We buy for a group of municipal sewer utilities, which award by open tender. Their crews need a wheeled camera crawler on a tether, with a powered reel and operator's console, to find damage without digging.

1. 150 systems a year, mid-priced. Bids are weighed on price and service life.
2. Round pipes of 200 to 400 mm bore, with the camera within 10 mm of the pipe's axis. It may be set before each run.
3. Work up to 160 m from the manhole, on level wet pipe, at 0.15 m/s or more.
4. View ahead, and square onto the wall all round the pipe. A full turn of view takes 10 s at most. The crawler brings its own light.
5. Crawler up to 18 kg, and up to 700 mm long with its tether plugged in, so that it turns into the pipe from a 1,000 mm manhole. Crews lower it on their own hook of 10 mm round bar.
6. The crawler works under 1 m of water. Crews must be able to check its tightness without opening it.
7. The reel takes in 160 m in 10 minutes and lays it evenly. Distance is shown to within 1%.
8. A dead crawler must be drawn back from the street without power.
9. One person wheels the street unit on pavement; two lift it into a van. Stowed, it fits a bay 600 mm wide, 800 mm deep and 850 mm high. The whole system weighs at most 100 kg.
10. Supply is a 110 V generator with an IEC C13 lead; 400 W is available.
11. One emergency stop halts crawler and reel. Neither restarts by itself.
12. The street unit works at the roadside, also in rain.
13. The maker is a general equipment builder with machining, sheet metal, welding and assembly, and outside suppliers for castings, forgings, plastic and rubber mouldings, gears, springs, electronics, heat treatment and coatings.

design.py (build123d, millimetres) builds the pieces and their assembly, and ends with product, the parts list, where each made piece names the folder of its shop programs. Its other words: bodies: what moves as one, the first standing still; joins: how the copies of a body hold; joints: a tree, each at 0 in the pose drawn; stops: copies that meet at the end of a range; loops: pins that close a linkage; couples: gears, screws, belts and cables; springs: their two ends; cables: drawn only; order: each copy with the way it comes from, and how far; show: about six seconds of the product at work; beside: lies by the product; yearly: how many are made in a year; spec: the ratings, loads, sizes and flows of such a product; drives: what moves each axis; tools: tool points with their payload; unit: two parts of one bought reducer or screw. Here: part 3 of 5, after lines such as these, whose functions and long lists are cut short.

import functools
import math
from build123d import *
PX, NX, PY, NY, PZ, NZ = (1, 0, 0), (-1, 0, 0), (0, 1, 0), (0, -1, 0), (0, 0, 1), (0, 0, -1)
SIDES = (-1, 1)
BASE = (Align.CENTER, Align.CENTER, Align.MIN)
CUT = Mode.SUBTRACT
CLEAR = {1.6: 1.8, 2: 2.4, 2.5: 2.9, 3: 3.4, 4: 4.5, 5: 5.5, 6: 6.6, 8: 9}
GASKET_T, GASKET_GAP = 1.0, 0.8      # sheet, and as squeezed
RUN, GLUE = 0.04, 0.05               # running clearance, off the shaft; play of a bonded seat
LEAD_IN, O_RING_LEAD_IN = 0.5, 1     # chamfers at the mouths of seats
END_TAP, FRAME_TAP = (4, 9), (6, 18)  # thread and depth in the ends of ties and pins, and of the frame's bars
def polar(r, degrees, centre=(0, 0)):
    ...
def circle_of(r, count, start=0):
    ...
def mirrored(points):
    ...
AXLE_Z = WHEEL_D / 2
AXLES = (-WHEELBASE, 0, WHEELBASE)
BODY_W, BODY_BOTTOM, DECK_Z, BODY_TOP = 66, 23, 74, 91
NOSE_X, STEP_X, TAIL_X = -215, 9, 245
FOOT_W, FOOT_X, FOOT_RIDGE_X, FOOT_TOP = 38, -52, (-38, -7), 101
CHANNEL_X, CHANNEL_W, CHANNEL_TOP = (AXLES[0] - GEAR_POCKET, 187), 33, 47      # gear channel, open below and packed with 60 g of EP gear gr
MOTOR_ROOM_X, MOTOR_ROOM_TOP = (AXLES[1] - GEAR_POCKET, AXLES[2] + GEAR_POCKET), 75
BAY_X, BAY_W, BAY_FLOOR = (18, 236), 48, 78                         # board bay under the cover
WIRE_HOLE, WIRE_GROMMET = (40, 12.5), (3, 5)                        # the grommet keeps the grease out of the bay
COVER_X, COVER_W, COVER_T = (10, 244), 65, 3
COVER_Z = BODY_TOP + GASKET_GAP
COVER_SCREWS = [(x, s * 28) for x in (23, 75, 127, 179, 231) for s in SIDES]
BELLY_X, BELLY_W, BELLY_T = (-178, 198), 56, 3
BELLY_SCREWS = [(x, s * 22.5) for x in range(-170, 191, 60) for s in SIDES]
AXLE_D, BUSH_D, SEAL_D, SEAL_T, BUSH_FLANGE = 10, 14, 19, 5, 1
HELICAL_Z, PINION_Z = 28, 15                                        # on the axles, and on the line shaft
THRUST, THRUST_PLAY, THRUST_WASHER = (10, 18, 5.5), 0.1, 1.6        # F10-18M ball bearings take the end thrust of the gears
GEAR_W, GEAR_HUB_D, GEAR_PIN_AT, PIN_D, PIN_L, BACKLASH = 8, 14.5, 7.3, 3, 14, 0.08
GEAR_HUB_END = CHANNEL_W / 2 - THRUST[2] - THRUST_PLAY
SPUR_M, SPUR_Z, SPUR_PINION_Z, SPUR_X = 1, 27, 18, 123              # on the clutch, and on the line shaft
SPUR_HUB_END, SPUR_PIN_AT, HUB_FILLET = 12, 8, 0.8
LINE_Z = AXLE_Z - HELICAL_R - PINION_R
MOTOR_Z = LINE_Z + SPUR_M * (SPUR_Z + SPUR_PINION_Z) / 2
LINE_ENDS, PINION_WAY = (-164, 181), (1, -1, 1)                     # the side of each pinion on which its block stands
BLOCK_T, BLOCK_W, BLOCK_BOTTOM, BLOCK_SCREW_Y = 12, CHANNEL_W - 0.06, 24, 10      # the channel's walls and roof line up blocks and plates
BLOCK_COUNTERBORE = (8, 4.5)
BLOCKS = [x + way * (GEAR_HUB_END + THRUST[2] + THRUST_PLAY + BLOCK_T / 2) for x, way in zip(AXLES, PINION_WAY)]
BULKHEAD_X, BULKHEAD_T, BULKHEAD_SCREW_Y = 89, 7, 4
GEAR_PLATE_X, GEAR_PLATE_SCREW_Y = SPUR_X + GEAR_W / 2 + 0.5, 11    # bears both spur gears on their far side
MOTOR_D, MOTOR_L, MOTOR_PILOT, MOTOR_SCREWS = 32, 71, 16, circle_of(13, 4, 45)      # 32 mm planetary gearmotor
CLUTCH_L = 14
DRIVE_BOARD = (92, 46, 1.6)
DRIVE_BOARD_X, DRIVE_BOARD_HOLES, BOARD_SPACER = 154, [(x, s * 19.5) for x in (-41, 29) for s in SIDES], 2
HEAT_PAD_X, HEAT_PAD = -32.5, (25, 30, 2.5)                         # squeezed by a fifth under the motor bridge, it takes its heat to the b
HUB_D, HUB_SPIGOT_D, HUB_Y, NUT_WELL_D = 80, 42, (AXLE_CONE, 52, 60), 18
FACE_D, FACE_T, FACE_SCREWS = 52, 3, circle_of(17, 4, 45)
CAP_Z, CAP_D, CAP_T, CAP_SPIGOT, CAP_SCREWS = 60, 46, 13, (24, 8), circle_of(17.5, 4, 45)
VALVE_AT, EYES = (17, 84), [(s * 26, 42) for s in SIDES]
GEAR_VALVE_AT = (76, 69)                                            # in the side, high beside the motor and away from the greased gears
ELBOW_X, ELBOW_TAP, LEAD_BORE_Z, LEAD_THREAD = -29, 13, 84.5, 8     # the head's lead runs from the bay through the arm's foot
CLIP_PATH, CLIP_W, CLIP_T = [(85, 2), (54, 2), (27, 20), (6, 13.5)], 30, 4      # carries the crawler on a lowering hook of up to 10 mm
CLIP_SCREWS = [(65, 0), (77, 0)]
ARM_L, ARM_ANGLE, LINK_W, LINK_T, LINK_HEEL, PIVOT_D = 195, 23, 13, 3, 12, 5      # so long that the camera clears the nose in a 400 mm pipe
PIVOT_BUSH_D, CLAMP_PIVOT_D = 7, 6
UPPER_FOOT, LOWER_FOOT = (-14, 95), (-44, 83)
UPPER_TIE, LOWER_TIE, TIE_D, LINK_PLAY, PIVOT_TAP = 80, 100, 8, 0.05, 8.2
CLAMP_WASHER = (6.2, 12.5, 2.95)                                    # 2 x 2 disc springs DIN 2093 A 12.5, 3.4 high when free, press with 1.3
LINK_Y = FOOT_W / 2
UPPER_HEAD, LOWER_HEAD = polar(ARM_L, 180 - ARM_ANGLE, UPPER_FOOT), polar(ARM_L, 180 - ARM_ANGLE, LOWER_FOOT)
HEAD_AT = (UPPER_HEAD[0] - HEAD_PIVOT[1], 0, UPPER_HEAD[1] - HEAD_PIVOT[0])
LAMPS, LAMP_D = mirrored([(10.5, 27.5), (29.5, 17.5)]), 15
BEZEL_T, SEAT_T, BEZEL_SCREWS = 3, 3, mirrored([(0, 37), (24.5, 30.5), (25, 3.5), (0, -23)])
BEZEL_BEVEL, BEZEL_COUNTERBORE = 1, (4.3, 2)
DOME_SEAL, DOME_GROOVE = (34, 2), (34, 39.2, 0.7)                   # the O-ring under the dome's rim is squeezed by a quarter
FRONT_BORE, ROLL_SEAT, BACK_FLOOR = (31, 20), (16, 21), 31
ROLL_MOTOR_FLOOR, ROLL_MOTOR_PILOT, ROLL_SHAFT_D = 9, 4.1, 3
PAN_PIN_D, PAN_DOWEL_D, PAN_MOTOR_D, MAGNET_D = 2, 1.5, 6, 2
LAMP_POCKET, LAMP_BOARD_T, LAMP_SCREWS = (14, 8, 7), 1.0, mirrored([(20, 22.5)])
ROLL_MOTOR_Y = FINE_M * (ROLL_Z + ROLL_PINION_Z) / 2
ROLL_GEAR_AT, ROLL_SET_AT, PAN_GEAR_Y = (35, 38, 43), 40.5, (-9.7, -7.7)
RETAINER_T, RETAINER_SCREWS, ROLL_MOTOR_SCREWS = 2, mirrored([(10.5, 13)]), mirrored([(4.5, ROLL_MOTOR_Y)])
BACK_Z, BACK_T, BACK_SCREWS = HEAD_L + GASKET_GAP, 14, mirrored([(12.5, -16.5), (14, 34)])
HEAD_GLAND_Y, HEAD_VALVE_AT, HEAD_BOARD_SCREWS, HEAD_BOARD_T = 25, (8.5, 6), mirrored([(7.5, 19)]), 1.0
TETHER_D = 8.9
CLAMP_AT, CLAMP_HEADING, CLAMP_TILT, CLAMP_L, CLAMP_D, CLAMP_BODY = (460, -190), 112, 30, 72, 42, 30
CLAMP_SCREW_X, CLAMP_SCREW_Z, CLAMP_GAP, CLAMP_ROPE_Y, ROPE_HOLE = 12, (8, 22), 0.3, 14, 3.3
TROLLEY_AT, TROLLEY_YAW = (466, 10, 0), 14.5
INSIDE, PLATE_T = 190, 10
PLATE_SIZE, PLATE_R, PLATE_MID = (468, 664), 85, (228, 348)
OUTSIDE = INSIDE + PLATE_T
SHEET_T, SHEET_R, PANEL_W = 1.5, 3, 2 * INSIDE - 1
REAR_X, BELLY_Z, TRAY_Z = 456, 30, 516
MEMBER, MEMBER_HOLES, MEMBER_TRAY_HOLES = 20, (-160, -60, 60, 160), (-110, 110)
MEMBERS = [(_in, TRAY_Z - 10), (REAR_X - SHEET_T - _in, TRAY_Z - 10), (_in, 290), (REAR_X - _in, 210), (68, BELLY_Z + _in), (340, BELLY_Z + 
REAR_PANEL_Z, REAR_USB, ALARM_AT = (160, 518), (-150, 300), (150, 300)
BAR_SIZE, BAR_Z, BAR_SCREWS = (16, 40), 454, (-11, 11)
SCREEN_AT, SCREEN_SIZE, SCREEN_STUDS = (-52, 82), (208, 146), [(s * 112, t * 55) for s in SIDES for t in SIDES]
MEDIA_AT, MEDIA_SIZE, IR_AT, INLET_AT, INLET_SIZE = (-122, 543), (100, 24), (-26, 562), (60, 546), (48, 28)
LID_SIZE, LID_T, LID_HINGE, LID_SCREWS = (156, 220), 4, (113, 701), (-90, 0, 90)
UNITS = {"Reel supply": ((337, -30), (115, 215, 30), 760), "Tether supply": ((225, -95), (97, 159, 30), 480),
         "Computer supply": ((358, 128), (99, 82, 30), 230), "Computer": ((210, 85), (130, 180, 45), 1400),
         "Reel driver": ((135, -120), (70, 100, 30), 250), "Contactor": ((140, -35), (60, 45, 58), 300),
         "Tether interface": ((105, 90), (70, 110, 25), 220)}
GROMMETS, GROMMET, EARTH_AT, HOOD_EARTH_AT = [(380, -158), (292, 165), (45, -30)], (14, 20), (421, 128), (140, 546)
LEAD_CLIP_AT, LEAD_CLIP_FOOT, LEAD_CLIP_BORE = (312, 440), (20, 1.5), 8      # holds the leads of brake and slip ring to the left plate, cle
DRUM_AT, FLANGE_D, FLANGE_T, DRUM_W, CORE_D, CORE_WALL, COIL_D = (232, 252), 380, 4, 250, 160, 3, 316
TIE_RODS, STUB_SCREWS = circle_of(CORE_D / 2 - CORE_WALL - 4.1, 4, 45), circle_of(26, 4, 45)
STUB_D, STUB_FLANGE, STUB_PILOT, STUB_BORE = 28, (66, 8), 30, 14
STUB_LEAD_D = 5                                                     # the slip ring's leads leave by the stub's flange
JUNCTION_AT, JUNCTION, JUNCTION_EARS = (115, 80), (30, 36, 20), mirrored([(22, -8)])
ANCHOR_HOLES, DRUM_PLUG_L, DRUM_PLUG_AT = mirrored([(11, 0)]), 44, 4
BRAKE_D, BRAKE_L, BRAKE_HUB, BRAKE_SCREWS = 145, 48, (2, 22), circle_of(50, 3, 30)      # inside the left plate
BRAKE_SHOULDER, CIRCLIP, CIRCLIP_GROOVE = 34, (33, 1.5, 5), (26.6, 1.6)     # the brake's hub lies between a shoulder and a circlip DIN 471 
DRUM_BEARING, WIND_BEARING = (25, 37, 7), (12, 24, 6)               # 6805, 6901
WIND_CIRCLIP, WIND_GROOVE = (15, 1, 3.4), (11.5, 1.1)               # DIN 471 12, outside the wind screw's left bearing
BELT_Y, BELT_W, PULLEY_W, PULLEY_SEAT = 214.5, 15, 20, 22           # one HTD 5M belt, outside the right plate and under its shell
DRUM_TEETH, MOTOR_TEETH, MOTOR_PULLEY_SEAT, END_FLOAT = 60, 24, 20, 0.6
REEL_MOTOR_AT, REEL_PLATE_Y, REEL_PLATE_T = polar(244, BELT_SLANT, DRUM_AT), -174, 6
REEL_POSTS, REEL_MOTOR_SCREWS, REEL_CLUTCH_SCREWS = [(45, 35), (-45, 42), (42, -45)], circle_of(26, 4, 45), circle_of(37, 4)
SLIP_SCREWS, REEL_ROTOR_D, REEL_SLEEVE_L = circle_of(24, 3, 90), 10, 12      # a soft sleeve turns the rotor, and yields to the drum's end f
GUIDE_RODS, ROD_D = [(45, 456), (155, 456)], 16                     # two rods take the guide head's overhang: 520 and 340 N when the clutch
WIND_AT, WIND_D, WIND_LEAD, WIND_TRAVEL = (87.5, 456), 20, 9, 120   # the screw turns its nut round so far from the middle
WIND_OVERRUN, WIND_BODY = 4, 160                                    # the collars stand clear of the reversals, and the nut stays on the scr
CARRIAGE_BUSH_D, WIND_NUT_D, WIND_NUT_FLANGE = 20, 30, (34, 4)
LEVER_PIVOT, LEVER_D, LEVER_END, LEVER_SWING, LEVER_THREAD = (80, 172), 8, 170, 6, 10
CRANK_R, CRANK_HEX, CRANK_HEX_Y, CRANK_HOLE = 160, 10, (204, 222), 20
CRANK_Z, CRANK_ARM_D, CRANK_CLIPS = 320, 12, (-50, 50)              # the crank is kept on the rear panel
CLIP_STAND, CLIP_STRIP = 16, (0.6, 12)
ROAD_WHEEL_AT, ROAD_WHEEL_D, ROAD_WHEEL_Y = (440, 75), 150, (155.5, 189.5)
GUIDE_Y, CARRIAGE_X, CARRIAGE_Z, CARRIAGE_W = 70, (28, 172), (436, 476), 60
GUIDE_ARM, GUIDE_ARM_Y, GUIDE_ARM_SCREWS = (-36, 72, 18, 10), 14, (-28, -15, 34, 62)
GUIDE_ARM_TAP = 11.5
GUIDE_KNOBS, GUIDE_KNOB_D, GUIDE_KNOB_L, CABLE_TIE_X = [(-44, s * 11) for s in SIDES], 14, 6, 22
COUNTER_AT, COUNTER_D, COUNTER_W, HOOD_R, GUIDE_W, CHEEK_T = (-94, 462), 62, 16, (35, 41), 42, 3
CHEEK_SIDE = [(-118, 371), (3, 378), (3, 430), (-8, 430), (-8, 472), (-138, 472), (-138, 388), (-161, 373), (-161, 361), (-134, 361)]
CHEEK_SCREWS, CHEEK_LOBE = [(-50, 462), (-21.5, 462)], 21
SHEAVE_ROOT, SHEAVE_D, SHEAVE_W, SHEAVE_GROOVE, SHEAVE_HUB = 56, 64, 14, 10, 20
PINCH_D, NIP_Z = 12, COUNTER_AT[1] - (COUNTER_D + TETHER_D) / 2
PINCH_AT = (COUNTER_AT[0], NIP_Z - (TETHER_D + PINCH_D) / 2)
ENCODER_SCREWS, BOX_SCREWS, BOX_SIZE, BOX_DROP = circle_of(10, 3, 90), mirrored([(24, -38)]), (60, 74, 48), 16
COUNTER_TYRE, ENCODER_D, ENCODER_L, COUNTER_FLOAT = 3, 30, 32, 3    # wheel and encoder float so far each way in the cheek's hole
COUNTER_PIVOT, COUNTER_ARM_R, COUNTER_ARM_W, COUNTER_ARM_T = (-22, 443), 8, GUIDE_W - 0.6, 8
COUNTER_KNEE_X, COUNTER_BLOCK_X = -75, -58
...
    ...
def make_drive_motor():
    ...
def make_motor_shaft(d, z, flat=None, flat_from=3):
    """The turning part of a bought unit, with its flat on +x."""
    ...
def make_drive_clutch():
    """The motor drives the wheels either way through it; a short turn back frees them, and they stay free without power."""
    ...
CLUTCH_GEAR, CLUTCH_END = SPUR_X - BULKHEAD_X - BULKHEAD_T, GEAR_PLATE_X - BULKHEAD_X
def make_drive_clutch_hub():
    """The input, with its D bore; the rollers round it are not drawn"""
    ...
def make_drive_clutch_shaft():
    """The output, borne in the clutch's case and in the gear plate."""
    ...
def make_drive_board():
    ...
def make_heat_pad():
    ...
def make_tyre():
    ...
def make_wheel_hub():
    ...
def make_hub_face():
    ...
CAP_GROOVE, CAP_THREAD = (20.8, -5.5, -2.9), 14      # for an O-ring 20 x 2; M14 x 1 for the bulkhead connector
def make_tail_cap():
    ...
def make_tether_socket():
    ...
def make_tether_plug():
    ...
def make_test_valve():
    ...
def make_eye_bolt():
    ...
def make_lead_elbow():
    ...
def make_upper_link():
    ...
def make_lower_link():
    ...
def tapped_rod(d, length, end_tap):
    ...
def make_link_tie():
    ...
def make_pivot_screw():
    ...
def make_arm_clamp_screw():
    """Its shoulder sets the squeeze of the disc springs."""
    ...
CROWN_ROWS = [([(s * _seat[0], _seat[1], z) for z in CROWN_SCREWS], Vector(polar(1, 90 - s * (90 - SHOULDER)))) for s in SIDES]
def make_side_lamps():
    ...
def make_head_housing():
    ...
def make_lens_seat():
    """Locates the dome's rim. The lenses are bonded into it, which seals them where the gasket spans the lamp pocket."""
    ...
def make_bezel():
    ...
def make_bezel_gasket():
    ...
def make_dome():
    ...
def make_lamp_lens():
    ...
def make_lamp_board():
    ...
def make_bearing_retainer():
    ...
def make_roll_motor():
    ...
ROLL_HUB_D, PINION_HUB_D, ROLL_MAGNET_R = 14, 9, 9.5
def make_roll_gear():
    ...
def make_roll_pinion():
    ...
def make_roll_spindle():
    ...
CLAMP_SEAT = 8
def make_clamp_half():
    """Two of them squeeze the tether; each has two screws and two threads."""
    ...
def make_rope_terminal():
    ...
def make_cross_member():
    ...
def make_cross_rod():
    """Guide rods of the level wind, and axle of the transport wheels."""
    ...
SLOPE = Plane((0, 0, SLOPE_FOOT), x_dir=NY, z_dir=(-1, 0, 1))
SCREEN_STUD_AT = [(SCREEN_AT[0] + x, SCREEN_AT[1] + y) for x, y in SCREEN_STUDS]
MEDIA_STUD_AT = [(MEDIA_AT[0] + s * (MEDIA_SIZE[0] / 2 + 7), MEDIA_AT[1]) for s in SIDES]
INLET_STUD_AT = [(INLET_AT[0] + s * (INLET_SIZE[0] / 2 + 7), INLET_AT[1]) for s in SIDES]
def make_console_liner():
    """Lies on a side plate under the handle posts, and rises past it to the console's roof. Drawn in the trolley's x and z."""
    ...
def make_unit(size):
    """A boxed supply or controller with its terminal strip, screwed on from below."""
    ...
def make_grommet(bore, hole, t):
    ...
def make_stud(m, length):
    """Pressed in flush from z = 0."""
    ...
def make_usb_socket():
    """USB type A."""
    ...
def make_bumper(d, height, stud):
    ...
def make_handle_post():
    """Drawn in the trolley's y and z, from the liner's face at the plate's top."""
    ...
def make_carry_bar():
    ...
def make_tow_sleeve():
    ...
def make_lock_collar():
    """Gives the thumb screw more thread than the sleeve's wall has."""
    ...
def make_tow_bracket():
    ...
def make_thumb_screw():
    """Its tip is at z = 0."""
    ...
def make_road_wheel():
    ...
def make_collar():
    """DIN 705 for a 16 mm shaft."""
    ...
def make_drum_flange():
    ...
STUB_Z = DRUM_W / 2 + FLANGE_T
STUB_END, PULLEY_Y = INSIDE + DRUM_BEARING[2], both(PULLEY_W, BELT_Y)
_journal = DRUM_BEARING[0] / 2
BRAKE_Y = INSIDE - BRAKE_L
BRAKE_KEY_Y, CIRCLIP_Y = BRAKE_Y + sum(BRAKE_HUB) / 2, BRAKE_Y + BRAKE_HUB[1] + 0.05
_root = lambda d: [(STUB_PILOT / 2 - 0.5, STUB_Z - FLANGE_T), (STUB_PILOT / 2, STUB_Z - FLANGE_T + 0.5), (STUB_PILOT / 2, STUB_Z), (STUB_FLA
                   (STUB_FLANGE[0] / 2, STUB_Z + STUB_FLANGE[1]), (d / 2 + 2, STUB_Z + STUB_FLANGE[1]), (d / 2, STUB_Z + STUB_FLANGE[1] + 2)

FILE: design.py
STUB_PROFILE = [(STUB_BORE / 2, STUB_Z - FLANGE_T), *_root(BRAKE_SHOULDER), (BRAKE_SHOULDER / 2, BRAKE_Y + BRAKE_HUB[0]), (STUB_D / 2, BRAKE_Y + BRAKE_HUB[0]),
                (STUB_D / 2, INSIDE - END_FLOAT), (_journal, INSIDE - END_FLOAT), (_journal, STUB_END - 0.6), (_journal - 0.6, STUB_END), (STUB_BORE / 2, STUB_END)]
DRIVE_STUB_PROFILE = [(0, STUB_Z - FLANGE_T), *_root(STUB_D), (STUB_D / 2, INSIDE), (_journal, INSIDE), (_journal, PULLEY_Y[0] - 0.5), (_journal - 0.5, PULLEY_Y[0]),
                      (PULLEY_SEAT / 2 - 0.01, PULLEY_Y[0]), (PULLEY_SEAT / 2 - 0.01, PULLEY_Y[1] - 0.5), (PULLEY_SEAT / 2 - 0.5, PULLEY_Y[1]), (0, PULLEY_Y[1])]
KEY, BRAKE_KEY, WIND_KEY = (6, 6, 18, 3.5), (8, 7, 18, 4), (4, 4, 18, 2.5)      # DIN 6885 A: width, height, length, and depth in the shaft
STUB_LEAD_Z = STUB_Z + STUB_FLANGE[1] / 2


def key_outline(key):
    return hull([(0, s * (key[2] - key[0]) / 2, key[0] / 2) for s in SIDES])


def keyway(key, d, z):
    extrude(Plane.YZ.offset(d / 2 - key[3]) * Pos(0, z) * key_outline(key), key[1], dir=PX, mode=CUT)


def hub_keyway(key, bore, z):
    pad((0, bore / 2 + key[1] - key[3] + 0.3), both(key[0] + 0.04), z, mode=CUT)


def make_drum_stub():
    """Hollow, for the slip ring and its leads; it carries the brake's rotor."""
    with BuildPart() as stub:
        turn(STUB_PROFILE)
        tap(on(STUB_SCREWS, STUB_Z), PZ, 6, STUB_FLANGE[1], through=True)
        keyway(BRAKE_KEY, STUB_D, BRAKE_KEY_Y)
        add(Pos(0, 0, CIRCLIP_Y) * make_ring(CIRCLIP_GROOVE[0], BRAKE_SHOULDER, CIRCLIP_GROOVE[1]), mode=CUT)
        drill([(0, 0, STUB_LEAD_Z)], PY, STUB_LEAD_D, STUB_FLANGE[0])
    return stub.part


def make_drive_stub():
    with BuildPart() as stub:
        turn(DRIVE_STUB_PROFILE)
        tap(on(STUB_SCREWS, STUB_Z), PZ, 6, STUB_FLANGE[1], through=True)
        keyway(KEY, PULLEY_SEAT, BELT_Y)
    return stub.part


def make_key(size):
    with BuildPart() as key:
        extrude(Plane.YZ * key_outline(size), size[1], dir=PX)
    return key.part


def make_circlip(groove, size):
    """DIN 471"""
    bore, (d, t, lug) = groove[0], size
    with BuildPart() as ring:
        round_bar(d - 1, (0, t), (0.6, 0))
        for s in SIDES:
            round_bar(lug, (0, t), (-d / 2 + 1, s * (lug / 2 + 1.1)))
            round_bar(0.4 * lug, (0, t), (-d / 2 + 1, s * (lug / 2 + 1.1)), CUT)
        round_bar(bore, (0, t), mode=CUT)
        pad((-d, 0), both(2), (0, t), mode=CUT)
    return ring.part


def make_drum_brake():
    """Springs close it when its 24 V fail. The fork on its -x side carries the release lever, whose cam inside is not drawn"""
    r, pivot = BRAKE_D / 2, (-LEVER_PIVOT[0], LEVER_PIVOT[1] - BRAKE_Y)
    with BuildPart() as brake:
        turn([(22, 0), (r, 0), (r, BRAKE_L - 1), (r - 1, BRAKE_L), (22, BRAKE_L), (22, 14.1), (60.1, 14.1), (60.1, 5.9), (22, 5.9)])
        for s in SIDES:
            across(hull([(*pivot, 7), (6 - r, pivot[1], 9)]), sorted((s * (LEVER_D / 2 + 0.1), s * 10)))
        with Locations(place((pivot[0], 0, pivot[1]), PY)):
            Cylinder(3 - RUN / 2, 20)
        drill(on(BRAKE_SCREWS, BRAKE_L), NZ, 6, 12)
    return brake.part


def make_brake_lever():
    """Pushed past centre, it holds the brake open, and its switch holds the reel driver off. Origin on its pin."""
    with BuildPart() as lever:
        round_bar(14, both(LEVER_D))
        with Locations(place((0, 0, 0), PX)):
            Cylinder(LEVER_D / 2, LEVER_END, align=BASE)
        round_bar(6, both(LEVER_D), mode=CUT)
    return lever.part


def make_ball_knob():
    """DIN 319"""
    with BuildPart() as knob:
        with Locations((0, 0, 10)):
            Sphere(12.5)
        pad(both(25), both(25), (-5, 0), mode=CUT)
        round_bar(LEVER_D, (0, LEVER_THREAD + 1), mode=CUT)
    return knob.part


def make_brake_rotor():
    """The disc slides on its hub's splines, which are not drawn"""
    with BuildPart() as rotor:
        round_bar(42, BRAKE_HUB)
        round_bar(120, (6, 14))
        round_bar(STUB_D + RUN, BRAKE_HUB, mode=CUT)
        hub_keyway(BRAKE_KEY, STUB_D, BRAKE_HUB)
    return rotor.part


def make_wound_tether():
    """Nine layers of tether, drawn as one coil"""
    turns = round(DRUM_W / TETHER_D)
    step, r = (DRUM_W - 0.4) / turns, (COIL_D - TETHER_D) / 2
    ends = [(r + 1, (k - turns / 2) * step) for k in range(turns + 1)]
    with BuildPart() as coil:
        with BuildSketch(Plane.XZ):
            with BuildLine():
                Polyline(ends[-1], (CORE_D / 2, ends[-1][1]), (CORE_D / 2, ends[0][1]), ends[0])
                for a, b in zip(ends, ends[1:]):
                    ThreePointArc(a, (COIL_D / 2, a[1] + step / 2), b)
            make_face()
        revolve(axis=Axis.Z)
    return coil.part


def pulley_r(teeth):
    return 5 * teeth / 2 / math.pi - 0.57


def make_pulley(teeth, bore, key, flanged=True):
    """HTD 5M without a hub; its set screw is reached through the teeth on +y."""
    r, toothed = pulley_r(teeth), BELT_W + 2 if flanged else PULLEY_W
    with BuildPart() as pulley:
        round_bar(2 * r, both(toothed))
        drill(on(circle_of(r - 0.6, teeth), -toothed / 2), PZ, 3.1, toothed)
        for s in SIDES if flanged else ():
            round_bar(2 * r + 5, sorted((s * toothed / 2, s * PULLEY_W / 2)))
        round_bar(bore, both(PULLEY_W), mode=CUT)
        drill([(0, 0, 0)], PY, 5, r)
        hub_keyway(key, bore, both(PULLEY_W))
    return pulley.part


BELT_WHEELS = [(DRUM_AT, DRUM_TEETH), (REEL_MOTOR_AT, MOTOR_TEETH), (WIND_AT, DRUM_TEETH)]


def make_belt():
    """Round the pulleys of drum, motor and level wind; teeth not drawn"""
    loop = lambda grow: hull([(*at, pulley_r(teeth) + grow) for at, teeth in BELT_WHEELS])
    with BuildPart() as belt:
        raise_up(loop(2), both(BELT_W))
        raise_up(loop(0.02), both(BELT_W), CUT)
    return belt.part


def make_motor_plate():
    (a, b, c) = REEL_POSTS
    with BuildPart() as plate:
        raise_up(hull([(*a, 11), (*b, 11), (0, 0, 45), (*c, 11)]), (0, REEL_PLATE_T))
        drill([(0, 0, 0)], PZ, 40.2, REEL_PLATE_T)
        tap(on(REEL_POSTS, REEL_PLATE_T), NZ, 6, REEL_PLATE_T, through=True)
        countersink(on(REEL_MOTOR_SCREWS, REEL_PLATE_T), NZ, 5, REEL_PLATE_T)
        tap(on(REEL_CLUTCH_SCREWS, REEL_PLATE_T), NZ, 4, REEL_PLATE_T, through=True)
    return plate.part


def make_reel_motor():
    with BuildPart() as motor:
        turn([(0, -195), (34, -195), (38.5, -190), (38.5, -72), (31, -70), (31, 0), (20, 0), (20, 3), (7.05, 3), (7.05, -20), (0, -20)])
        drill(on(REEL_MOTOR_SCREWS, 0), NZ, 5, 10)
    return motor.part


REEL_CLUTCH_L, REEL_HUB_SHOULDER = 20, PULLEY_Y[0] + REEL_PLATE_Y
REEL_HUB_END = REEL_HUB_SHOULDER + PULLEY_W


def make_reel_clutch():
    with BuildPart() as field:
        turn([(12.05, 0), (42, 0), (42, 3), (31, 3), (31, REEL_CLUTCH_L), (12.05, REEL_CLUTCH_L)])
        drill(on(REEL_CLUTCH_SCREWS, 0), PZ, CLEAR[4], 3)
    return field.part


def make_reel_clutch_hub():
    """The input, with its D bore, friction face, and the spindle on which the armature runs."""
    disc = REEL_CLUTCH_L + 0.1
    with BuildPart() as hub:
        turn([(7, 0.2), (12, 0.2), (12, disc), (30, disc), (30, REEL_CLUTCH_L + 3), (5, REEL_CLUTCH_L + 3), (5, REEL_HUB_END), (0, REEL_HUB_END), (0, disc), (7, disc)])
        pad((6.02, 8), both(8), (0.2, disc))
    return hub.part


def make_reel_clutch_armature():
    """The output, drawn engaged; it carries the pulley."""
    face, seat = REEL_CLUTCH_L + 3, MOTOR_PULLEY_SEAT / 2
    with BuildPart() as armature:
        turn([(5.03, face), (30, face), (30, face + 3), (15, face + 3), (15, REEL_HUB_SHOULDER), (seat, REEL_HUB_SHOULDER), (seat, REEL_HUB_END), (5.03, REEL_HUB_END)])
        keyway(KEY, MOTOR_PULLEY_SEAT, REEL_HUB_END - PULLEY_W / 2)
    return armature.part


def make_slip_ring():
    with BuildPart() as stator:
        turn([(5.05, 0), (29, 0), (29, 3), (12, 3), (12, 24), (0, 24), (0, 20), (5.05, 20)])
        drill(on(SLIP_SCREWS, 0), PZ, CLEAR[4], 3)
    return stator.part


def make_wind_screw():
    """Keyed for its pulley at one end, with a hexagon for the crank at the other. Its crossed grooves are not drawn"""
    r, journal = WIND_D / 2, WIND_BEARING[0] / 2
    half = lambda shoulder, end: [(r, WIND_BODY), (7.5, WIND_BODY), (7.5, shoulder), (journal, shoulder), (journal, end - LEAD_IN), (journal - LEAD_IN, end), (0, end)]
    with BuildPart() as screw:
        turn(half(INSIDE - END_FLOAT, CRANK_HEX_Y[0]) + [(r, -z) for r, z in half(INSIDE, PULLEY_Y[1])[::-1]])
        hex_bar(CRANK_HEX, CRANK_HEX_Y)
        add(Pos(0, 0, INSIDE + WIND_BEARING[2]) * make_ring(WIND_GROOVE[0], WIND_D, WIND_GROOVE[1]), mode=CUT)
        keyway(WIND_KEY, WIND_BEARING[0], -BELT_Y)
    return screw.part


def make_wind_nut():
    """As long as the carriage is wide, with its pawl in the middle."""
    left = CARRIAGE_W / 2
    with BuildPart() as nut:
        round_bar(WIND_NUT_D - GLUE, both(CARRIAGE_W))
        round_bar(WIND_NUT_FLANGE[0] - 0.4, (-left, WIND_NUT_FLANGE[1] - left))
        round_bar(WIND_D + 0.1, both(CARRIAGE_W), mode=CUT)
    return nut.part

def make_crank():
    """z runs out along its socket from the middle of its arm; the grip turns on a pin, and is drawn fast to it"""
    reach, r = 66, CRANK_ARM_D / 2
    with BuildPart() as crank:
        turn(sleeve_profile(0, 16, (-r - 2, reach), 1))
        hex_bar(CRANK_HEX + 0.2, (reach - 20, reach), CUT)
        with Locations(place((0, 0, 0), PX)):
            Cylinder(r, CRANK_R, align=BASE)
        round_bar(16, both(2 * r + 4), (CRANK_R, 0))
        with BuildPart(mode=Mode.PRIVATE) as grip:
            turn([(0, -r - 2), (7, -r - 2), (10, -60), (10, -88, 6), (0, -88)])
        add(Pos(CRANK_R, 0) * grip.part)
    return crank.part


def make_crank_clip():
    """A bent spring strip; it stands on z = 0, and holds a bar that lies along y."""
    r, (t, w), throat, mouth = CRANK_ARM_D / 2, CLIP_STRIP, 4.5, 7
    with BuildPart() as clip:
        for grow, foot, lip, mode in ((t, 0, 0, Mode.ADD), (0, t, 1, CUT)):
            side = [(throat + grow, foot), (throat + grow, CLIP_STAND + 4), (mouth + grow + lip / 2, CLIP_STAND + 9 + lip)]
            across(outline(side + [(-x, z) for x, z in side[::-1]]), both(w), mode)
            with Locations(place((0, 0, CLIP_STAND), PY)):
                Cylinder(r + grow, w, mode=mode)
        drill([(0, 0, 0)], PZ, CLEAR[4], t)
    return clip.part


# ================================================================ guide head: drawn in the trolley's x and z, its own z across
def make_carriage():
    with BuildPart() as carriage:
        pad(CARRIAGE_X, CARRIAGE_Z, both(CARRIAGE_W), 3)
        drill(on(GUIDE_RODS, -CARRIAGE_W / 2), PZ, CARRIAGE_BUSH_D, CARRIAGE_W)
        round_bar(WIND_NUT_D, both(CARRIAGE_W), WIND_AT, CUT)
        drill([(*WIND_AT, CARRIAGE_W / 2)], NZ, *WIND_NUT_FLANGE)
        lead_in(on(GUIDE_RODS, CARRIAGE_W / 2), NZ, CARRIAGE_BUSH_D)
        tap([(x, CARRIAGE_Z[1], s * GUIDE_ARM_Y) for x in GUIDE_ARM_SCREWS[2:] for s in SIDES], NY, 5, GUIDE_ARM_TAP)
    return carriage.part


def make_guide_arm():
    x0, x1, w, t = GUIDE_ARM
    with BuildPart() as arm:
        pad((x0, x1), both(w), (0, t), 5)
        countersink([(x, 0, t) for x in GUIDE_ARM_SCREWS], NZ, 5, t)
    return arm.part


def make_cable_tie():
    """Round a guide arm and the encoder's lead, which lies on its -x side; z runs along the arm."""
    _, _, w, t = GUIDE_ARM
    loop = lambda grow: outline([(-w / 2 - grow, -grow, grow), (w / 2 + grow, -grow, grow), (w / 2 + grow, t + grow, grow), (-w / 2 - grow, t + grow, grow), (-w / 2 - 4 - grow, t / 2, grow)])
    with BuildPart() as tie:
        raise_up(loop(1), both(2.5))
        pad((-w / 2 - 8, -w / 2 - 4), both(4, t / 2), both(4.5), 0.8)
        raise_up(loop(0), both(5), CUT)
    return tie.part


def make_lead_clip():
    """Its foot sticks on y = 0, and the leads run along z."""
    (w, t), centre = LEAD_CLIP_FOOT, (0, -LEAD_CLIP_FOOT[1] - LEAD_CLIP_BORE / 2)
    with BuildPart() as clip:
        pad(both(w), (-t, 0), both(w))
        round_bar(LEAD_CLIP_BORE + t, both(w / 2), centre)
        round_bar(LEAD_CLIP_BORE, both(w / 2), centre, CUT)
        pad(both(t), (centre[1] - LEAD_CLIP_BORE, centre[1]), both(w / 2), mode=CUT)
    return clip.part


def make_guide_knob():
    """DIN 653 pattern."""
    with BuildPart() as knob:
        turn(sleeve_profile(0, GUIDE_KNOB_D, (0, 3.5), 0.5))
        round_bar(4, (-GUIDE_KNOB_L, 0))
    return knob.part


def make_counter_housing():
    (x, z), (inner, outer) = COUNTER_AT, HOOD_R
    with BuildPart() as housing:
        with BuildSketch() as side:
            with Locations(COUNTER_AT):
                Circle(outer)
            add(outline([(BRIDGE_SCREW_X - 5, z - 7), (CHEEK_SIDE[3][0], z - 7), (CHEEK_SIDE[3][0], CARRIAGE_Z[1]), (x, CARRIAGE_Z[1]), (x, z + 5), (BRIDGE_SCREW_X - 5, z + 5)]))
            fillet([side.vertices().sort_by_distance(p)[0] for p in ((x + outer - 2, CARRIAGE_Z[1], 0), (x - outer, z + 5, 0))], 5.5)
            add(outline([(x - 60, z - 60), (x + 60, z - 60), (x + 60, z - 7), (x - 60, z - 7)]), mode=CUT)
            with Locations(COUNTER_AT):
                Circle(inner, mode=CUT)
        extrude(amount=GUIDE_W / 2, both=True)
        for s in SIDES:
            tap(on(CHEEK_SCREWS, s * GUIDE_W / 2), (0, 0, -s), 4, 9)
            tap([(u, CARRIAGE_Z[1], s * GUIDE_ARM_Y) for u in GUIDE_ARM_SCREWS[:2]], NY, 5, GUIDE_ARM_TAP)
            tap([(BRIDGE_SCREW_X, z - 7, s * ROLLER_Y)], PY, 3, 7)
        drill([(SPRING_X, SPRING_Z[1], 0)], NY, SPRING_SEAT, SPRING_Z[1] - SPRING_Z[0])
        tap([(u, CARRIAGE_Z[1], v) for u, v in GUIDE_KNOBS], NY, 4, GUIDE_KNOB_L + 1.5)
    return housing.part


def make_cheek():
    with BuildPart() as cheek:
        raise_up(outline([(*p, 0 if k == 3 else 4) for k, p in enumerate(CHEEK_SIDE)]), (0, CHEEK_T))
        round_bar(2 * CHEEK_LOBE, (0, CHEEK_T), COUNTER_AT)
        drill(on(CHEEK_BOLTS, 0), PZ, CLEAR[4], CHEEK_T)
        drill([(*COUNTER_AT, 0)], PZ, ENCODER_D + 2 * COUNTER_FLOAT, CHEEK_T)
        drill([(COUNTER_AT[0] + x, COUNTER_AT[1] + y, 0) for x, y in BOX_SCREWS], PZ, CLEAR[3], CHEEK_T)
    return cheek.part


ENCODER_FACE = COUNTER_ARM_W / 2


def make_counter_arm():
    """Swings between the cheeks; beside the wheel only its right wall goes on, to carry the encoder."""
    (x, z), r = COUNTER_PIVOT, COUNTER_ARM_R
    with BuildSketch() as side:
        add(hull([(*COUNTER_AT, ENCODER_D / 2 + 1), (COUNTER_KNEE_X, z, r)]))
        add(hull([(COUNTER_KNEE_X, z, r), (x, z, r)]))
        fillet(side.vertices().sort_by_distance((COUNTER_KNEE_X + r / 2, z + r, 0))[0], r + 0.5)
    with BuildPart() as arm:
        raise_up(side.sketch, both(COUNTER_ARM_W))
        pad((COUNTER_AT[0] - ENCODER_D, COUNTER_BLOCK_X), both(4 * ENCODER_D, z), (-ENCODER_FACE, ENCODER_FACE - COUNTER_ARM_T), mode=CUT)
        round_bar(ROLLER_PIN + 0.1, both(COUNTER_ARM_W), COUNTER_PIVOT, CUT)
        round_bar(ENCODER_SHAFT + 2.5, both(COUNTER_ARM_W), COUNTER_AT, CUT)
        drill([(COUNTER_AT[0] + u, COUNTER_AT[1] + v, ENCODER_FACE) for u, v in ENCODER_SCREWS], NZ, CLEAR[3], COUNTER_ARM_T)
        drill([(SPRING_X, SPRING_Z[0], 0)], PY, SPRING_SEAT, r)
    return arm.part


def make_counter_spring():
    return make_ring(SPRING_D - 2 * SPRING_WIRE, SPRING_D, SPRING_Z[1] - SPRING_Z[0])


def make_roller_sill():
    """One on each cheek's toe holds an upright roller from below, and the tether drops between their round noses. Origin on the roller's axis."""
    (front, back), outer = (x - ROLLER_X for x in ROLLER_SILL_X), GUIDE_W / 2 - ROLLER_Y
    inner = outer - ROLLER_SILL_W
    with BuildPart() as sill:
        raise_up(outline([(front, inner, ROLLER_SILL_R), (back, inner, 1), (back, outer), (front, outer, ROLLER_SILL_R)]), both(ROLLER_SILL_T))
        round_bar(CLEAR[4], both(ROLLER_SILL_T), mode=CUT)
        tap([(x - ROLLER_X, outer, 0) for x, _ in SILL_SCREWS], NY, 4, ROLLER_SILL_W, through=True)
    return sill.part


def make_guide_pin():
    """Tie between the cheeks, and axle of the sheaves, the pinch roller and the counter's arm."""
    return tapped_rod(ROLLER_PIN, GUIDE_W, END_TAP)


COUNTER_PROFILE = [(ENCODER_SHAFT / 2, -COUNTER_W / 2), (COUNTER_D / 2 - COUNTER_TYRE, -COUNTER_W / 2), (COUNTER_D / 2 - COUNTER_TYRE, COUNTER_W / 2), (9, COUNTER_W / 2), (9, COUNTER_W / 2 + 9), (ENCODER_SHAFT / 2, COUNTER_W / 2 + 9)]


def make_counter_wheel():
    with BuildPart() as wheel:
        turn(COUNTER_PROFILE)
        drill([(0, 0, COUNTER_W / 2 + 4.5)], PX, 4, 10)
    return wheel.part


PINCH_PROFILE = sleeve_profile(ROLLER_PIN + 0.1, PINCH_D, both(GUIDE_W - 0.6), 0.5)
_hub, _rim = GUIDE_W / 2 - 0.3, SHEAVE_W / 2
_half = [(SHEAVE_D / 2, _rim - 0.5), (SHEAVE_D / 2 - 0.5, _rim), (SHEAVE_HUB / 2, _rim), (SHEAVE_HUB / 2, _hub - 0.5), (SHEAVE_HUB / 2 - 0.5, _hub), (ROLLER_PIN / 2 + 0.05, _hub)]
SHEAVE_PROFILE = _half + [(r, -z) for r, z in _half[::-1]]
ROLLER_PROFILE = sleeve_profile(ROLLER_PIN + 0.1, ROLLER_D, both(ROLLER_Z[1] - ROLLER_Z[0] - 0.6), 0.5)


def make_pinch_roller():
    with BuildPart() as roller:
        turn(PINCH_PROFILE)
    return roller.part


def make_sheave():
    with BuildPart() as sheave:
        turn(SHEAVE_PROFILE)
        Torus((SHEAVE_ROOT + SHEAVE_GROOVE) / 2, SHEAVE_GROOVE / 2, mode=CUT)
    return sheave.part


def make_guide_roller():
    with BuildPart() as roller:
        turn(ROLLER_PROFILE)
    return roller.part


def make_roller_pin():
    return tapped_rod(ROLLER_PIN, ROLLER_Z[1] - ROLLER_Z[0], END_TAP)


def make_roller_bridge():
    with BuildPart() as bridge:
        pad(BRIDGE_X, both(GUIDE_W - 2), (0, CHEEK_T), 5)
        drill([(ROLLER_X, s * ROLLER_Y, 0) for s in SIDES], PZ, CLEAR[4], CHEEK_T)
        drill([(BRIDGE_SCREW_X, s * ROLLER_Y, 0) for s in SIDES], PZ, CLEAR[3], CHEEK_T)
    return bridge.part


def make_encoder():
    with BuildPart() as encoder:
        turn([(3.05, 0), (ENCODER_D / 2, 0), (ENCODER_D / 2, ENCODER_L), (0, ENCODER_L), (0, 12), (3.05, 12)])
        drill(on(ENCODER_SCREWS, 0), PZ, 3, 6)
    return encoder.part


def make_encoder_box():
    w, h, deep = BOX_SIZE
    with BuildPart() as box:
        pad(both(w), both(h, -BOX_DROP), (0, deep), 4)
        pad(both(w - 2 * BOX_WALL), (BOX_SILL - BOX_DROP - h / 2, h / 2 - BOX_DROP - 2.5), (0, deep - BOX_WALL), 6.5, CUT)
        tap(on(BOX_SCREWS, 0), PZ, 3, 8)
        drill([(0, PINCH_AT[1] - COUNTER_AT[1], 0)], PZ, *BOX_POCKET)
        drill([(w / 2, 0, BOX_GROMMET_Z)], NX, BOX_GROMMET[1], BOX_WALL)
    return box.part


# ================================================================ gamepad
PODS, STICKS, PAD_KEYS = mirrored([(44, 10)]), mirrored([(21, -17)]), mirrored([(15.5, 19)]) + [(-13, 6)]
HOME_KEY, PAD_LAMP, PAD_FRONT, SHOULDER_KEY, PAD_CORD = (0, 14), (-5, 4), 37, (43, 43), (0, 26, 34)


def capsule(a, b, ra, rb):
    length = math.dist(a, b)
    shape = hull([(0, 0, ra), (0, length, rb)]) & Face.make_rect(100, 400, Plane((50, 0, 0)))
    add(place(a, Vector(b) - Vector(a)) * Solid.revolve((Plane.XZ * shape).face(), 360, Axis.Z))


def make_gamepad():
    with BuildPart() as shell:
        raise_up(outline([(-62, -14), (62, -14), (58, PAD_FRONT), (28, PAD_FRONT), (22, 26), (-22, 26), (-28, PAD_FRONT), (-58, PAD_FRONT)], 5), (16, PAD_FACE))
        fillet(shell.edges().group_by(Axis.Z)[0], 4)
        for s in SIDES:
            capsule((s * 50, 4, 27), (s * 57, -50, 14.5), 20.5, 14.5)
            capsule((s * 43, 24, 30), (s * 43, 22, 11), 12, 11)
        for at, r, low in [(p, 23, 30) for p in PODS] + [(p, 18, 18) for p in STICKS]:
            with BuildPart(mode=Mode.PRIVATE) as pod:
                turn([(0, low), (r, low, 9), (r, PAD_FACE), (0, PAD_FACE)])
            add(Pos(*at) * pod.part)
        with Locations(place(PAD_CORD, PY)):      # the lead's sleeve
            Cone(4, 2.5, 9, align=BASE)
    return shell.part


def make_gamepad_face():
    with BuildPart() as face:
        pad(both(88), (-8, 23), (0, 2))
        for at, d in [(p, 43) for p in PODS] + [(p, 32) for p in STICKS]:
            round_bar(d, (0, 2), at)
        for s in SIDES:      # lobes over the shoulder keys
            pad(both(24, s * SHOULDER_KEY[0]), (20, PAD_FRONT - 2), (0, 2), 4)
        round_bar(2.5, (1.5, 2), PAD_LAMP, CUT)
    return face.part


def make_thumb_stick():
    with BuildPart() as stick:
        turn([(0, 0), (12, 0), (9, 3), (4, 4), (4, 7), (9.5, 8), (9.5, 11, 1.5), (0, 12)])
    return stick.part


def make_direction_pad():
    with BuildPart() as rocker:
        round_bar(26, (0, 2))
        pad(both(24), both(8), (2, 4), 1)
        pad(both(8), both(24), (2, 4), 1)
    return rocker.part


def make_pad_button(d):
    with BuildPart() as button:
        turn([(0, 0), (d / 2, 0), (d / 2, 0.35 * d, 0.2 * d), (0, 0.35 * d)])
    return button.part


def make_pad_key(width, height):
    with BuildPart() as key:
        pad(both(width), both(height), (0, 2.5), 0.4 * height)
        fillet(key.edges().group_by(Axis.Z)[-1], 1)
    return key.part


# ================================================================ where the groups stand
HEAD = place(HEAD_AT, PX, PY)
TROLLEY = Pos(TROLLEY_AT) * Rot(0, 0, TROLLEY_YAW)
CONSOLE = TROLLEY * Location(SLOPE)
GUIDE = TROLLEY * place((0, GUIDE_Y, 0), NY, PX)
LID = TROLLEY * Pos(LID_HINGE[0], -SCREEN_AT[0], LID_HINGE[1])
REEL_DRIVE = TROLLEY * place((REEL_MOTOR_AT[0], REEL_PLATE_Y, REEL_MOTOR_AT[1]), NY, PX)
GAMEPAD = Pos(PAD_AT) * Rot(0, 0, PAD_YAW)
_tilt = math.radians(CLAMP_TILT)
CLAMP = (Pos(*CLAMP_AT, (CLAMP_L - 1) * math.sin(_tilt) + 8 * math.cos(_tilt)) * Rot(0, 0, CLAMP_HEADING) * Rot(0, 90 + CLAMP_TILT, 0))
CLAMP_HALVES = [CLAMP * Rot(0, 0, a) * Pos(0, CLAMP_GAP / 2, 0) for a in (0, 180)]
SHAFTS = [place((x, 0, AXLE_Z), PY, NZ) for x in AXLES]
WHEELS = [place((x, 0, AXLE_Z), (0, s, 0), NZ) for x in AXLES for s in SIDES]
LINE_PHASE = 180 / PINION_Z
LINE_X, MOTOR_X = (0, *polar(1, 90 - LINE_PHASE)), (0, *polar(1, (LINE_PHASE * SPUR_PINION_Z + 180) / SPUR_Z - 90))
PINIONS = [place((x, 0, LINE_Z), (way, 0, 0), LINE_X) for x, way in zip(AXLES, PINION_WAY)]
THRUSTS = WHEELS + PINIONS[:2]
CLUTCH = place((BULKHEAD_X + BULKHEAD_T, 0, MOTOR_Z), PX, PY)
CLUTCH_HUB = place((BULKHEAD_X + BULKHEAD_T, 0, MOTOR_Z), PX, MOTOR_X)
TAIL = place((TAIL_X, 0, CAP_Z), PX, PY)
LINK_WAY = (polar(1, 180 - ARM_ANGLE)[0], 0, polar(1, 180 - ARM_ANGLE)[1])
UPPER_LINKS, LOWER_LINKS = ([place((x, s * (LINK_Y + LINK_PLAY), z), (0, s, 0), LINK_WAY) for s in SIDES] for x, z in (UPPER_FOOT, LOWER_FOOT))
ARM_TIES = [(UPPER_LINKS, UPPER_TIE), (LOWER_LINKS, LOWER_TIE)]
PIVOTS = [place((x, s * LINK_Y, z), (0, s, 0)) for x, z in (LOWER_FOOT, UPPER_HEAD, LOWER_HEAD) for s in SIDES]
FRAME_BOLTS = MEMBERS + [(BAR_SIZE[0] / 2, BAR_Z + d) for d in BAR_SCREWS]
MEMBER_TURNS = [Rot(0, 0, 0), Rot(0, 0, 180), Rot(0, 0, 0), Rot(0, 0, 180), Rot(0, -90, 0), Rot(0, -90, 0)]
HEAD_SOCKET = HEAD * Pos(0, HEAD_GLAND_Y, BACK_Z + BACK_T)
VALVES = [place((TAIL_X, *VALVE_AT), PX), place((GEAR_VALVE_AT[0], -BODY_W / 2, GEAR_VALVE_AT[1]), NY), HEAD * Pos(*HEAD_VALVE_AT, BACK_Z + BACK_T)]
COUNTER = GUIDE * Pos(*COUNTER_AT)
FLIP = Rot(180, 0, 0)


def sideways(at, y, s):
    """On the trolley at (x, z), y from its middle toward side s, with z pointing out on that side."""
    return TROLLEY * place((at[0], s * y, at[1]), (0, s, 0), PX)


SHELLS = [sideways(PLATE_MID, OUTSIDE, s) for s in SIDES]
DRUM_ENDS = [sideways(DRUM_AT, 0, s) for s in SIDES]
LEFT_FLANGE = DRUM_ENDS[1] * Pos(0, 0, STUB_Z)
DRUM_PLUG = LEFT_FLANGE * place((JUNCTION_AT[0], JUNCTION_AT[1] - JUNCTION[1] / 2 - DRUM_PLUG_AT, JUNCTION[2] / 2), NY)
BRAKE_LEVER = TROLLEY * Pos(DRUM_AT[0] + LEVER_PIVOT[0], LEVER_PIVOT[1], DRUM_AT[1])
CLIP_SEATS = [TROLLEY * place((REAR_X, y, CRANK_Z), PX, PZ) for y in CRANK_CLIPS]
BRAKE = DRUM_ENDS[1] * Pos(0, 0, BRAKE_Y)
PULLEYS, PULLEY_BORES = [sideways(at, BELT_Y, -1) for at, _ in BELT_WHEELS], (PULLEY_SEAT, MOTOR_PULLEY_SEAT, WIND_BEARING[0])
COLLARS = [sideways(at, y, s) * Rot(0, 0, 90 * s) for at, y in ((GUIDE_RODS[0], WIND_TRAVEL + WIND_OVERRUN + CARRIAGE_W / 2), (ROAD_WHEEL_AT, ROAD_WHEEL_Y[0] - 12.3)) for s in SIDES]
EARTHS = [TROLLEY * Pos(*EARTH_AT, TRAY_Z), TROLLEY * place((REAR_X - SHEET_T, *HOOD_EARTH_AT), NX)]
MEDIA = TROLLEY * place((0, *MEDIA_AT), NX, NY)
INLET = TROLLEY * place((REAR_X - SHEET_T, *INLET_AT), PX, PY)
REAR_SOCKET, ALARM_SOCKET = (TROLLEY * place((REAR_X, *at), PX, PY) for at in (REAR_USB, ALARM_AT))
STUDS = ([CONSOLE * Pos(*p) * FLIP for p in SCREEN_STUD_AT] + [TROLLEY * place((0, *p), PX) for p in MEDIA_STUD_AT]
         + [TROLLEY * place((REAR_X - SHEET_T, *p), NX) for p in INLET_STUD_AT])
PANEL_SCREWS = ([((0, y, MEMBERS[2][1]), NX) for y in MEMBER_HOLES[1:3]] + [((MEMBERS[5][0], y, BELLY_Z), NZ) for y in MEMBER_HOLES[::3]]
                + [((0, y, MEMBERS[0][1]), NX) for y in MEMBER_HOLES] + [((REAR_X, y, z), PX) for _, z in MEMBERS[1:4:2] for y in MEMBER_HOLES[::3]])

if __name__ == "__main__":
    body, tyre, hub, face, axle, bush = make_body(), make_tyre(), make_wheel_hub(), make_hub_face(), make_axle(), make_axle_bush()
    gear, pinion, block, link_tie, liner = make_helical_gear(), make_helical_pinion(), make_bearing_block(), make_link_tie(), make_console_liner()
    gear_pin, across_shaft = make_ring(1.8, PIN_D, PIN_L), place((-PIN_L / 2, 0, 0), PX)
    upper_link, lower_link, pivot, lens, clamp_half = make_upper_link(), make_lower_link(), make_pivot_screw(), make_lamp_lens(), make_clamp_half()
    member, rod, post, carry_bar = make_cross_member(), make_cross_rod(), make_handle_post(), make_carry_bar()
    flange, lock_collar, key, collar, road_wheel, usb = make_drum_flange(), make_lock_collar(), make_key(KEY), make_collar(), make_road_wheel(), make_usb_socket()
    sleeve, bracket, thumb, cheek, guide_arm = make_tow_sleeve(), make_tow_bracket(), make_thumb_screw(), make_cheek(), make_guide_arm()
    guide_pin, roller, roller_pin, sheave, sill, eye = make_guide_pin(), make_guide_roller(), make_roller_pin(), make_sheave(), make_roller_sill(), make_eye_bolt()
    stud, grommet, foot, stick, button = make_stud(3, 10), make_grommet(*GROMMET, SHEET_T), make_bumper(30, BELLY_Z, 10), make_thumb_stick(), make_pad_button(10)
    unit = {name: TROLLEY * Pos(*at, TRAY_Z + SHEET_T) * make_unit(size) for name, (at, size, _) in UNITS.items()}
    assembly = Compound(children=[
        # crawler: body and drive
        Pos() * body,  # Body-1
        *[w * Pos(0, 0, BODY_W / 2 - SEAL_T - BUSH_L) * bush for w in WHEELS],  # Axle bush
        *[w * Pos(0, 0, BODY_W / 2 - SEAL_T) * make_ring(AXLE_D - RUN, SEAL_D, SEAL_T) for w in WHEELS],  # Shaft seal
        *[s * axle for s in SHAFTS],  # Axle
        *[s * gear for s in SHAFTS],  # Helical gear
        *[p * pinion for p in PINIONS],  # Helical pinion
        *[t * Pos(0, 0, CHANNEL_W / 2 - THRUST_WASHER) * make_thrust_washer() for t in THRUSTS],  # Thrust bearing
        *[t * Pos(0, 0, GEAR_HUB_END) * make_thrust_race() for t in THRUSTS],  # Thrust bearing race
        place((0, 0, LINE_Z), PX, LINE_X) * make_line_shaft(),  # Line shaft-1
        place((SPUR_X, 0, LINE_Z), NX, LINE_X) * make_spur_pinion(),  # Spur pinion-1
        place((SPUR_X, 0, MOTOR_Z), NX, MOTOR_X) * make_spur_gear(),  # Spur gear-1
        *[s * Pos(0, 0, GEAR_PIN_AT) * across_shaft * gear_pin for s in SHAFTS],  # Gear pin
        *[place((x, 0, LINE_Z), PX, LINE_X) * across_shaft * gear_pin for x in LINE_PINS],  # Gear pin
        CLUTCH_HUB * Pos(0, 0, CLUTCH_GEAR - SPUR_PIN_AT) * across_shaft * gear_pin,  # Gear pin-8
        *[place((x, 0, LINE_Z), PX, PY) * block for x in BLOCKS],  # Bearing block
        *[place((x, s * BLOCK_SCREW_Y, BLOCK_BOTTOM + BLOCK_COUNTERBORE[1]), NZ) * make_cap_screw(4, 25) for x in BLOCKS for s in SIDES],  # Block screw
        CLUTCH * Pos(0, 0, -BULKHEAD_T) * make_bulkhead(),  # Bulkhead-1
        CLUTCH * Pos(0, 0, -BULKHEAD_T) * make_drive_motor(),  # Drive motor-1
        CLUTCH_HUB * Pos(0, 0, -BULKHEAD_T) * make_motor_shaft(6, (-9.8, 14), 2.5),  # Drive motor shaft-1
        CLUTCH * make_drive_clutch(),  # Drive clutch-1
        CLUTCH_HUB * make_drive_clutch_hub(),  # Drive clutch hub-1
        CLUTCH_HUB * make_drive_clutch_shaft(),  # Drive clutch shaft-1
        *[CLUTCH * Pos(*p, CLUTCH_L) * make_cap_screw(3, 25) for p in MOTOR_SCREWS],  # Drive motor screw
        *[Pos(BULKHEAD_X + BULKHEAD_T / 2, s * BULKHEAD_SCREW_Y, BAY_FLOOR) * make_cap_screw(3, 8) for s in SIDES],  # Bulkhead screw
        place((GEAR_PLATE_X, 0, MOTOR_Z), PX, PY) * make_gear_plate(),  # Gear plate-1
        *[Pos(GEAR_PLATE_X + BULKHEAD_T / 2, s * GEAR_PLATE_SCREW_Y, BAY_FLOOR) * make_sunk_screw(3, 8) for s in SIDES],  # Gear plate screw
        Pos(*WIRE_HOLE, MOTOR_ROOM_TOP) * make_grommet(*WIRE_GROMMET, BAY_FLOOR - MOTOR_ROOM_TOP),  # Wire grommet-1
        Pos(0, 0, BODY_BOTTOM - (GASKET_GAP + GASKET_T) / 2) * make_belly_gasket(),  # Belly gasket-1
        Pos(0, 0, BODY_BOTTOM - GASKET_GAP - BELLY_T) * make_belly_plate(),  # Belly plate-1
        *[place((*p, BODY_BOTTOM - GASKET_GAP - BELLY_T), NZ) * make_sunk_screw(3, 10) for p in BELLY_SCREWS],  # Belly screw
        # crawler: board bay and tail
        *[Pos(DRIVE_BOARD_X + x, y, BAY_FLOOR) * make_ring(2.7, 8, BOARD_SPACER) for x, y in DRIVE_BOARD_HOLES],  # Board spacer
        Pos(DRIVE_BOARD_X + HEAT_PAD_X, 0, BAY_FLOOR) * make_heat_pad(),  # Heat pad-1
        Pos(DRIVE_BOARD_X, 0, BAY_FLOOR + BOARD_SPACER) * make_drive_board(),  # Drive board-1
        *[Pos(DRIVE_BOARD_X + x, y, BAY_FLOOR + BOARD_SPACER + DRIVE_BOARD[2]) * make_cap_screw(2.5, 8) for x, y in DRIVE_BOARD_HOLES],  # Drive board screw
        Pos(0, 0, BODY_TOP + (GASKET_GAP - GASKET_T) / 2) * make_top_gasket(),  # Top gasket-1
        Pos(0, 0, COVER_Z) * make_top_cover(),  # Top cover-1
        *[Pos(*p, COVER_Z + COVER_T) * make_sunk_screw(3, 10) for p in COVER_SCREWS],  # Cover screw
        Pos(ELBOW_X, 0, FOOT_TOP) * make_lead_elbow(),  # Lead elbow-1
        place((FOOT_X, 0, LEAD_BORE_Z), NX) * make_set_screw(LEAD_THREAD, 6),  # Bore plug-1
        Pos(0, 0, COVER_Z + COVER_T) * make_lifting_clip(),  # Lifting clip-1
        *[Pos(*p, COVER_Z + COVER_T + CLIP_T) * make_button_screw(4, 12) for p in CLIP_SCREWS],  # Clip screw
        *[Pos(*p, COVER_Z) * FLIP * make_nut(4, 7, 3.2) for p in CLIP_SCREWS],  # Clip nut
        TAIL * make_tail_cap(),  # Tail cap-1
        TAIL * Pos(0, 0, sum(CAP_GROOVE[1:]) / 2) * make_o_ring(20, 2),  # Tail O-ring-1
        *[TAIL * Pos(*p, CAP_T - 5) * make_cap_screw(3, 12) for p in CAP_SCREWS],  # Tail screw
        TAIL * Pos(0, 0, CAP_T) * make_tether_socket(),  # Tether socket-1
        TAIL * Pos(0, 0, CAP_T + 12) * make_tether_plug(),  # Tether plug-1
        *[v * make_test_valve() for v in VALVES],  # Test valve
        *[place((TAIL_X, *p), PX, PY) * eye for p in EYES],  # Rope eye
        *[h * clamp_half for h in CLAMP_HALVES],  # Clamp half

        *[h * place((CLAMP_SCREW_X, CLAMP_SEAT, z), PY) * make_cap_screw(3, 16) for h in CLAMP_HALVES for z in CLAMP_SCREW_Z],  # Clamp screw
        *[h * Pos(0, CLAMP_ROPE_Y) * make_rope_terminal() for h in CLAMP_HALVES],  # Rope terminal
        # crawler: wheels
        *[w * hub for w in WHEELS],  # Wheel hub
        *[w * tyre for w in WHEELS],  # Tyre
        *[w * Pos(0, 0, HUB_Y[2]) * face for w in WHEELS],  # Hub face
        *[w * Pos(*p, HUB_Y[2] + FACE_T) * make_sunk_screw(3, 10) for w in WHEELS for p in FACE_SCREWS],  # Hub screw
        *[w * Pos(0, 0, HUB_Y[1]) * make_ring(6.4, 12, 1.6) for w in WHEELS],  # Wheel washer
        *[w * Pos(0, 0, HUB_Y[1] + 1.6) * make_nut(6, 10, 5.2, 1.8) for w in WHEELS],  # Wheel nut
        # crawler: camera arm
        *[k * upper_link for k in UPPER_LINKS],  # Upper link
        *[k * lower_link for k in LOWER_LINKS],  # Lower link
        *[pair[0] * Pos(at, 0, -LINK_Y - LINK_PLAY) * link_tie for pair, at in ARM_TIES],  # Link tie
        *[k * Pos(at, 0, LINK_T) * make_button_screw(4, 10) for pair, at in ARM_TIES for k in pair],  # Tie screw
        *[p * Pos(0, 0, LINK_PLAY) * make_ring(PIVOT_D, PIVOT_BUSH_D, LINK_T) for p in PIVOTS],  # Pivot bush
        *[p * pivot for p in PIVOTS],  # Pivot screw
        *[k * Pos(0, 0, LINK_T) * make_ring(*CLAMP_WASHER) for k in UPPER_LINKS],  # Arm clamp washer
        *[k * Pos(0, 0, -LINK_PLAY) * make_arm_clamp_screw() for k in UPPER_LINKS],  # Arm clamp screw
        # crawler: camera head
        HEAD * make_head_housing(),  # Head housing-1
        HEAD * Pos(0, 0, -(GASKET_GAP + GASKET_T) / 2) * make_bezel_gasket(),  # Bezel gasket-1
        HEAD * Pos(0, 0, -GASKET_GAP) * make_lens_seat(),  # Lens seat-1
        HEAD * Pos(0, 0, -GASKET_GAP - SEAT_T) * make_bezel(),  # Bezel-1
        HEAD * Pos(0, 0, -GASKET_GAP) * make_dome(),  # Dome-1
        HEAD * Pos(0, 0, (DOME_GROOVE[2] - GASKET_GAP) / 2) * make_o_ring(*DOME_SEAL),  # Dome O-ring-1
        HEAD * make_side_lamps(),  # Side lamps-1
        *[HEAD * place(p, out) * make_pan_screw(2, 4) for row, out in CROWN_ROWS for p in row],  # Crown screw
        *[HEAD * Pos(*p, -GASKET_GAP) * lens for p in LAMPS],  # Lamp lens
        *[HEAD * Pos(*p, BEZEL_COUNTERBORE[1] - GASKET_GAP - SEAT_T - BEZEL_T) * FLIP * make_cap_screw(2, 10) for p in BEZEL_SCREWS],  # Bezel screw
        HEAD * place((0, 0, LAMP_POCKET[2]), NZ, NX) * make_lamp_board(),  # Lamp board-1
        *[HEAD * Pos(*p, LAMP_POCKET[2] - LAMP_BOARD_T) * FLIP * make_pan_screw(2, 5) for p in LAMP_SCREWS],  # Lamp board screw
        *[HEAD * Pos(0, 0, ROLL_SEAT[1] + 5 * k) * make_outer_ring(8, 16, 5) for k in range(2)],  # Roll bearing
        *[HEAD * Pos(0, 0, ROLL_SEAT[1] + 5 * k) * make_inner_ring(8, 16, 5) for k in range(2)],  # Roll bearing inner
        HEAD * Pos(0, 0, BACK_FLOOR) * make_bearing_retainer(),  # Bearing retainer-1
        *[HEAD * Pos(*p, BACK_FLOOR + RETAINER_T) * make_pan_screw(2, 6) for p in RETAINER_SCREWS],  # Retainer screw
        HEAD * Pos(0, ROLL_MOTOR_Y, BACK_FLOOR) * make_roll_motor(),  # Roll motor-1
        HEAD * Pos(0, ROLL_MOTOR_Y, BACK_FLOOR) * make_motor_shaft(ROLL_SHAFT_D, (-4.8, 12), 1),  # Roll motor shaft-1
        *[HEAD * Pos(*p, BACK_FLOOR + RETAINER_T) * make_cap_screw(1.6, 4) for p in ROLL_MOTOR_SCREWS],  # Roll motor screw
        HEAD * Pos(0, ROLL_MOTOR_Y) * make_roll_pinion(),  # Roll pinion-1
        HEAD * make_roll_gear(),  # Roll gear-1
        *[HEAD * place((x, y, ROLL_SET_AT), PX) * make_set_screw(2.5, 3) for x, y in ((7, 0), (4, ROLL_MOTOR_Y))],  # Roll set screw
        HEAD * place((LINK_Y - 0.2, 0, ROLL_SET_AT), PX) * make_set_screw(4, 4),  # Access plug-1
        HEAD * Pos(0, -ROLL_MAGNET_R, ROLL_GEAR_AT[0]) * make_pin(MAGNET_D, 8),  # Home magnet-1
        HEAD * make_roll_spindle(),  # Roll spindle-1
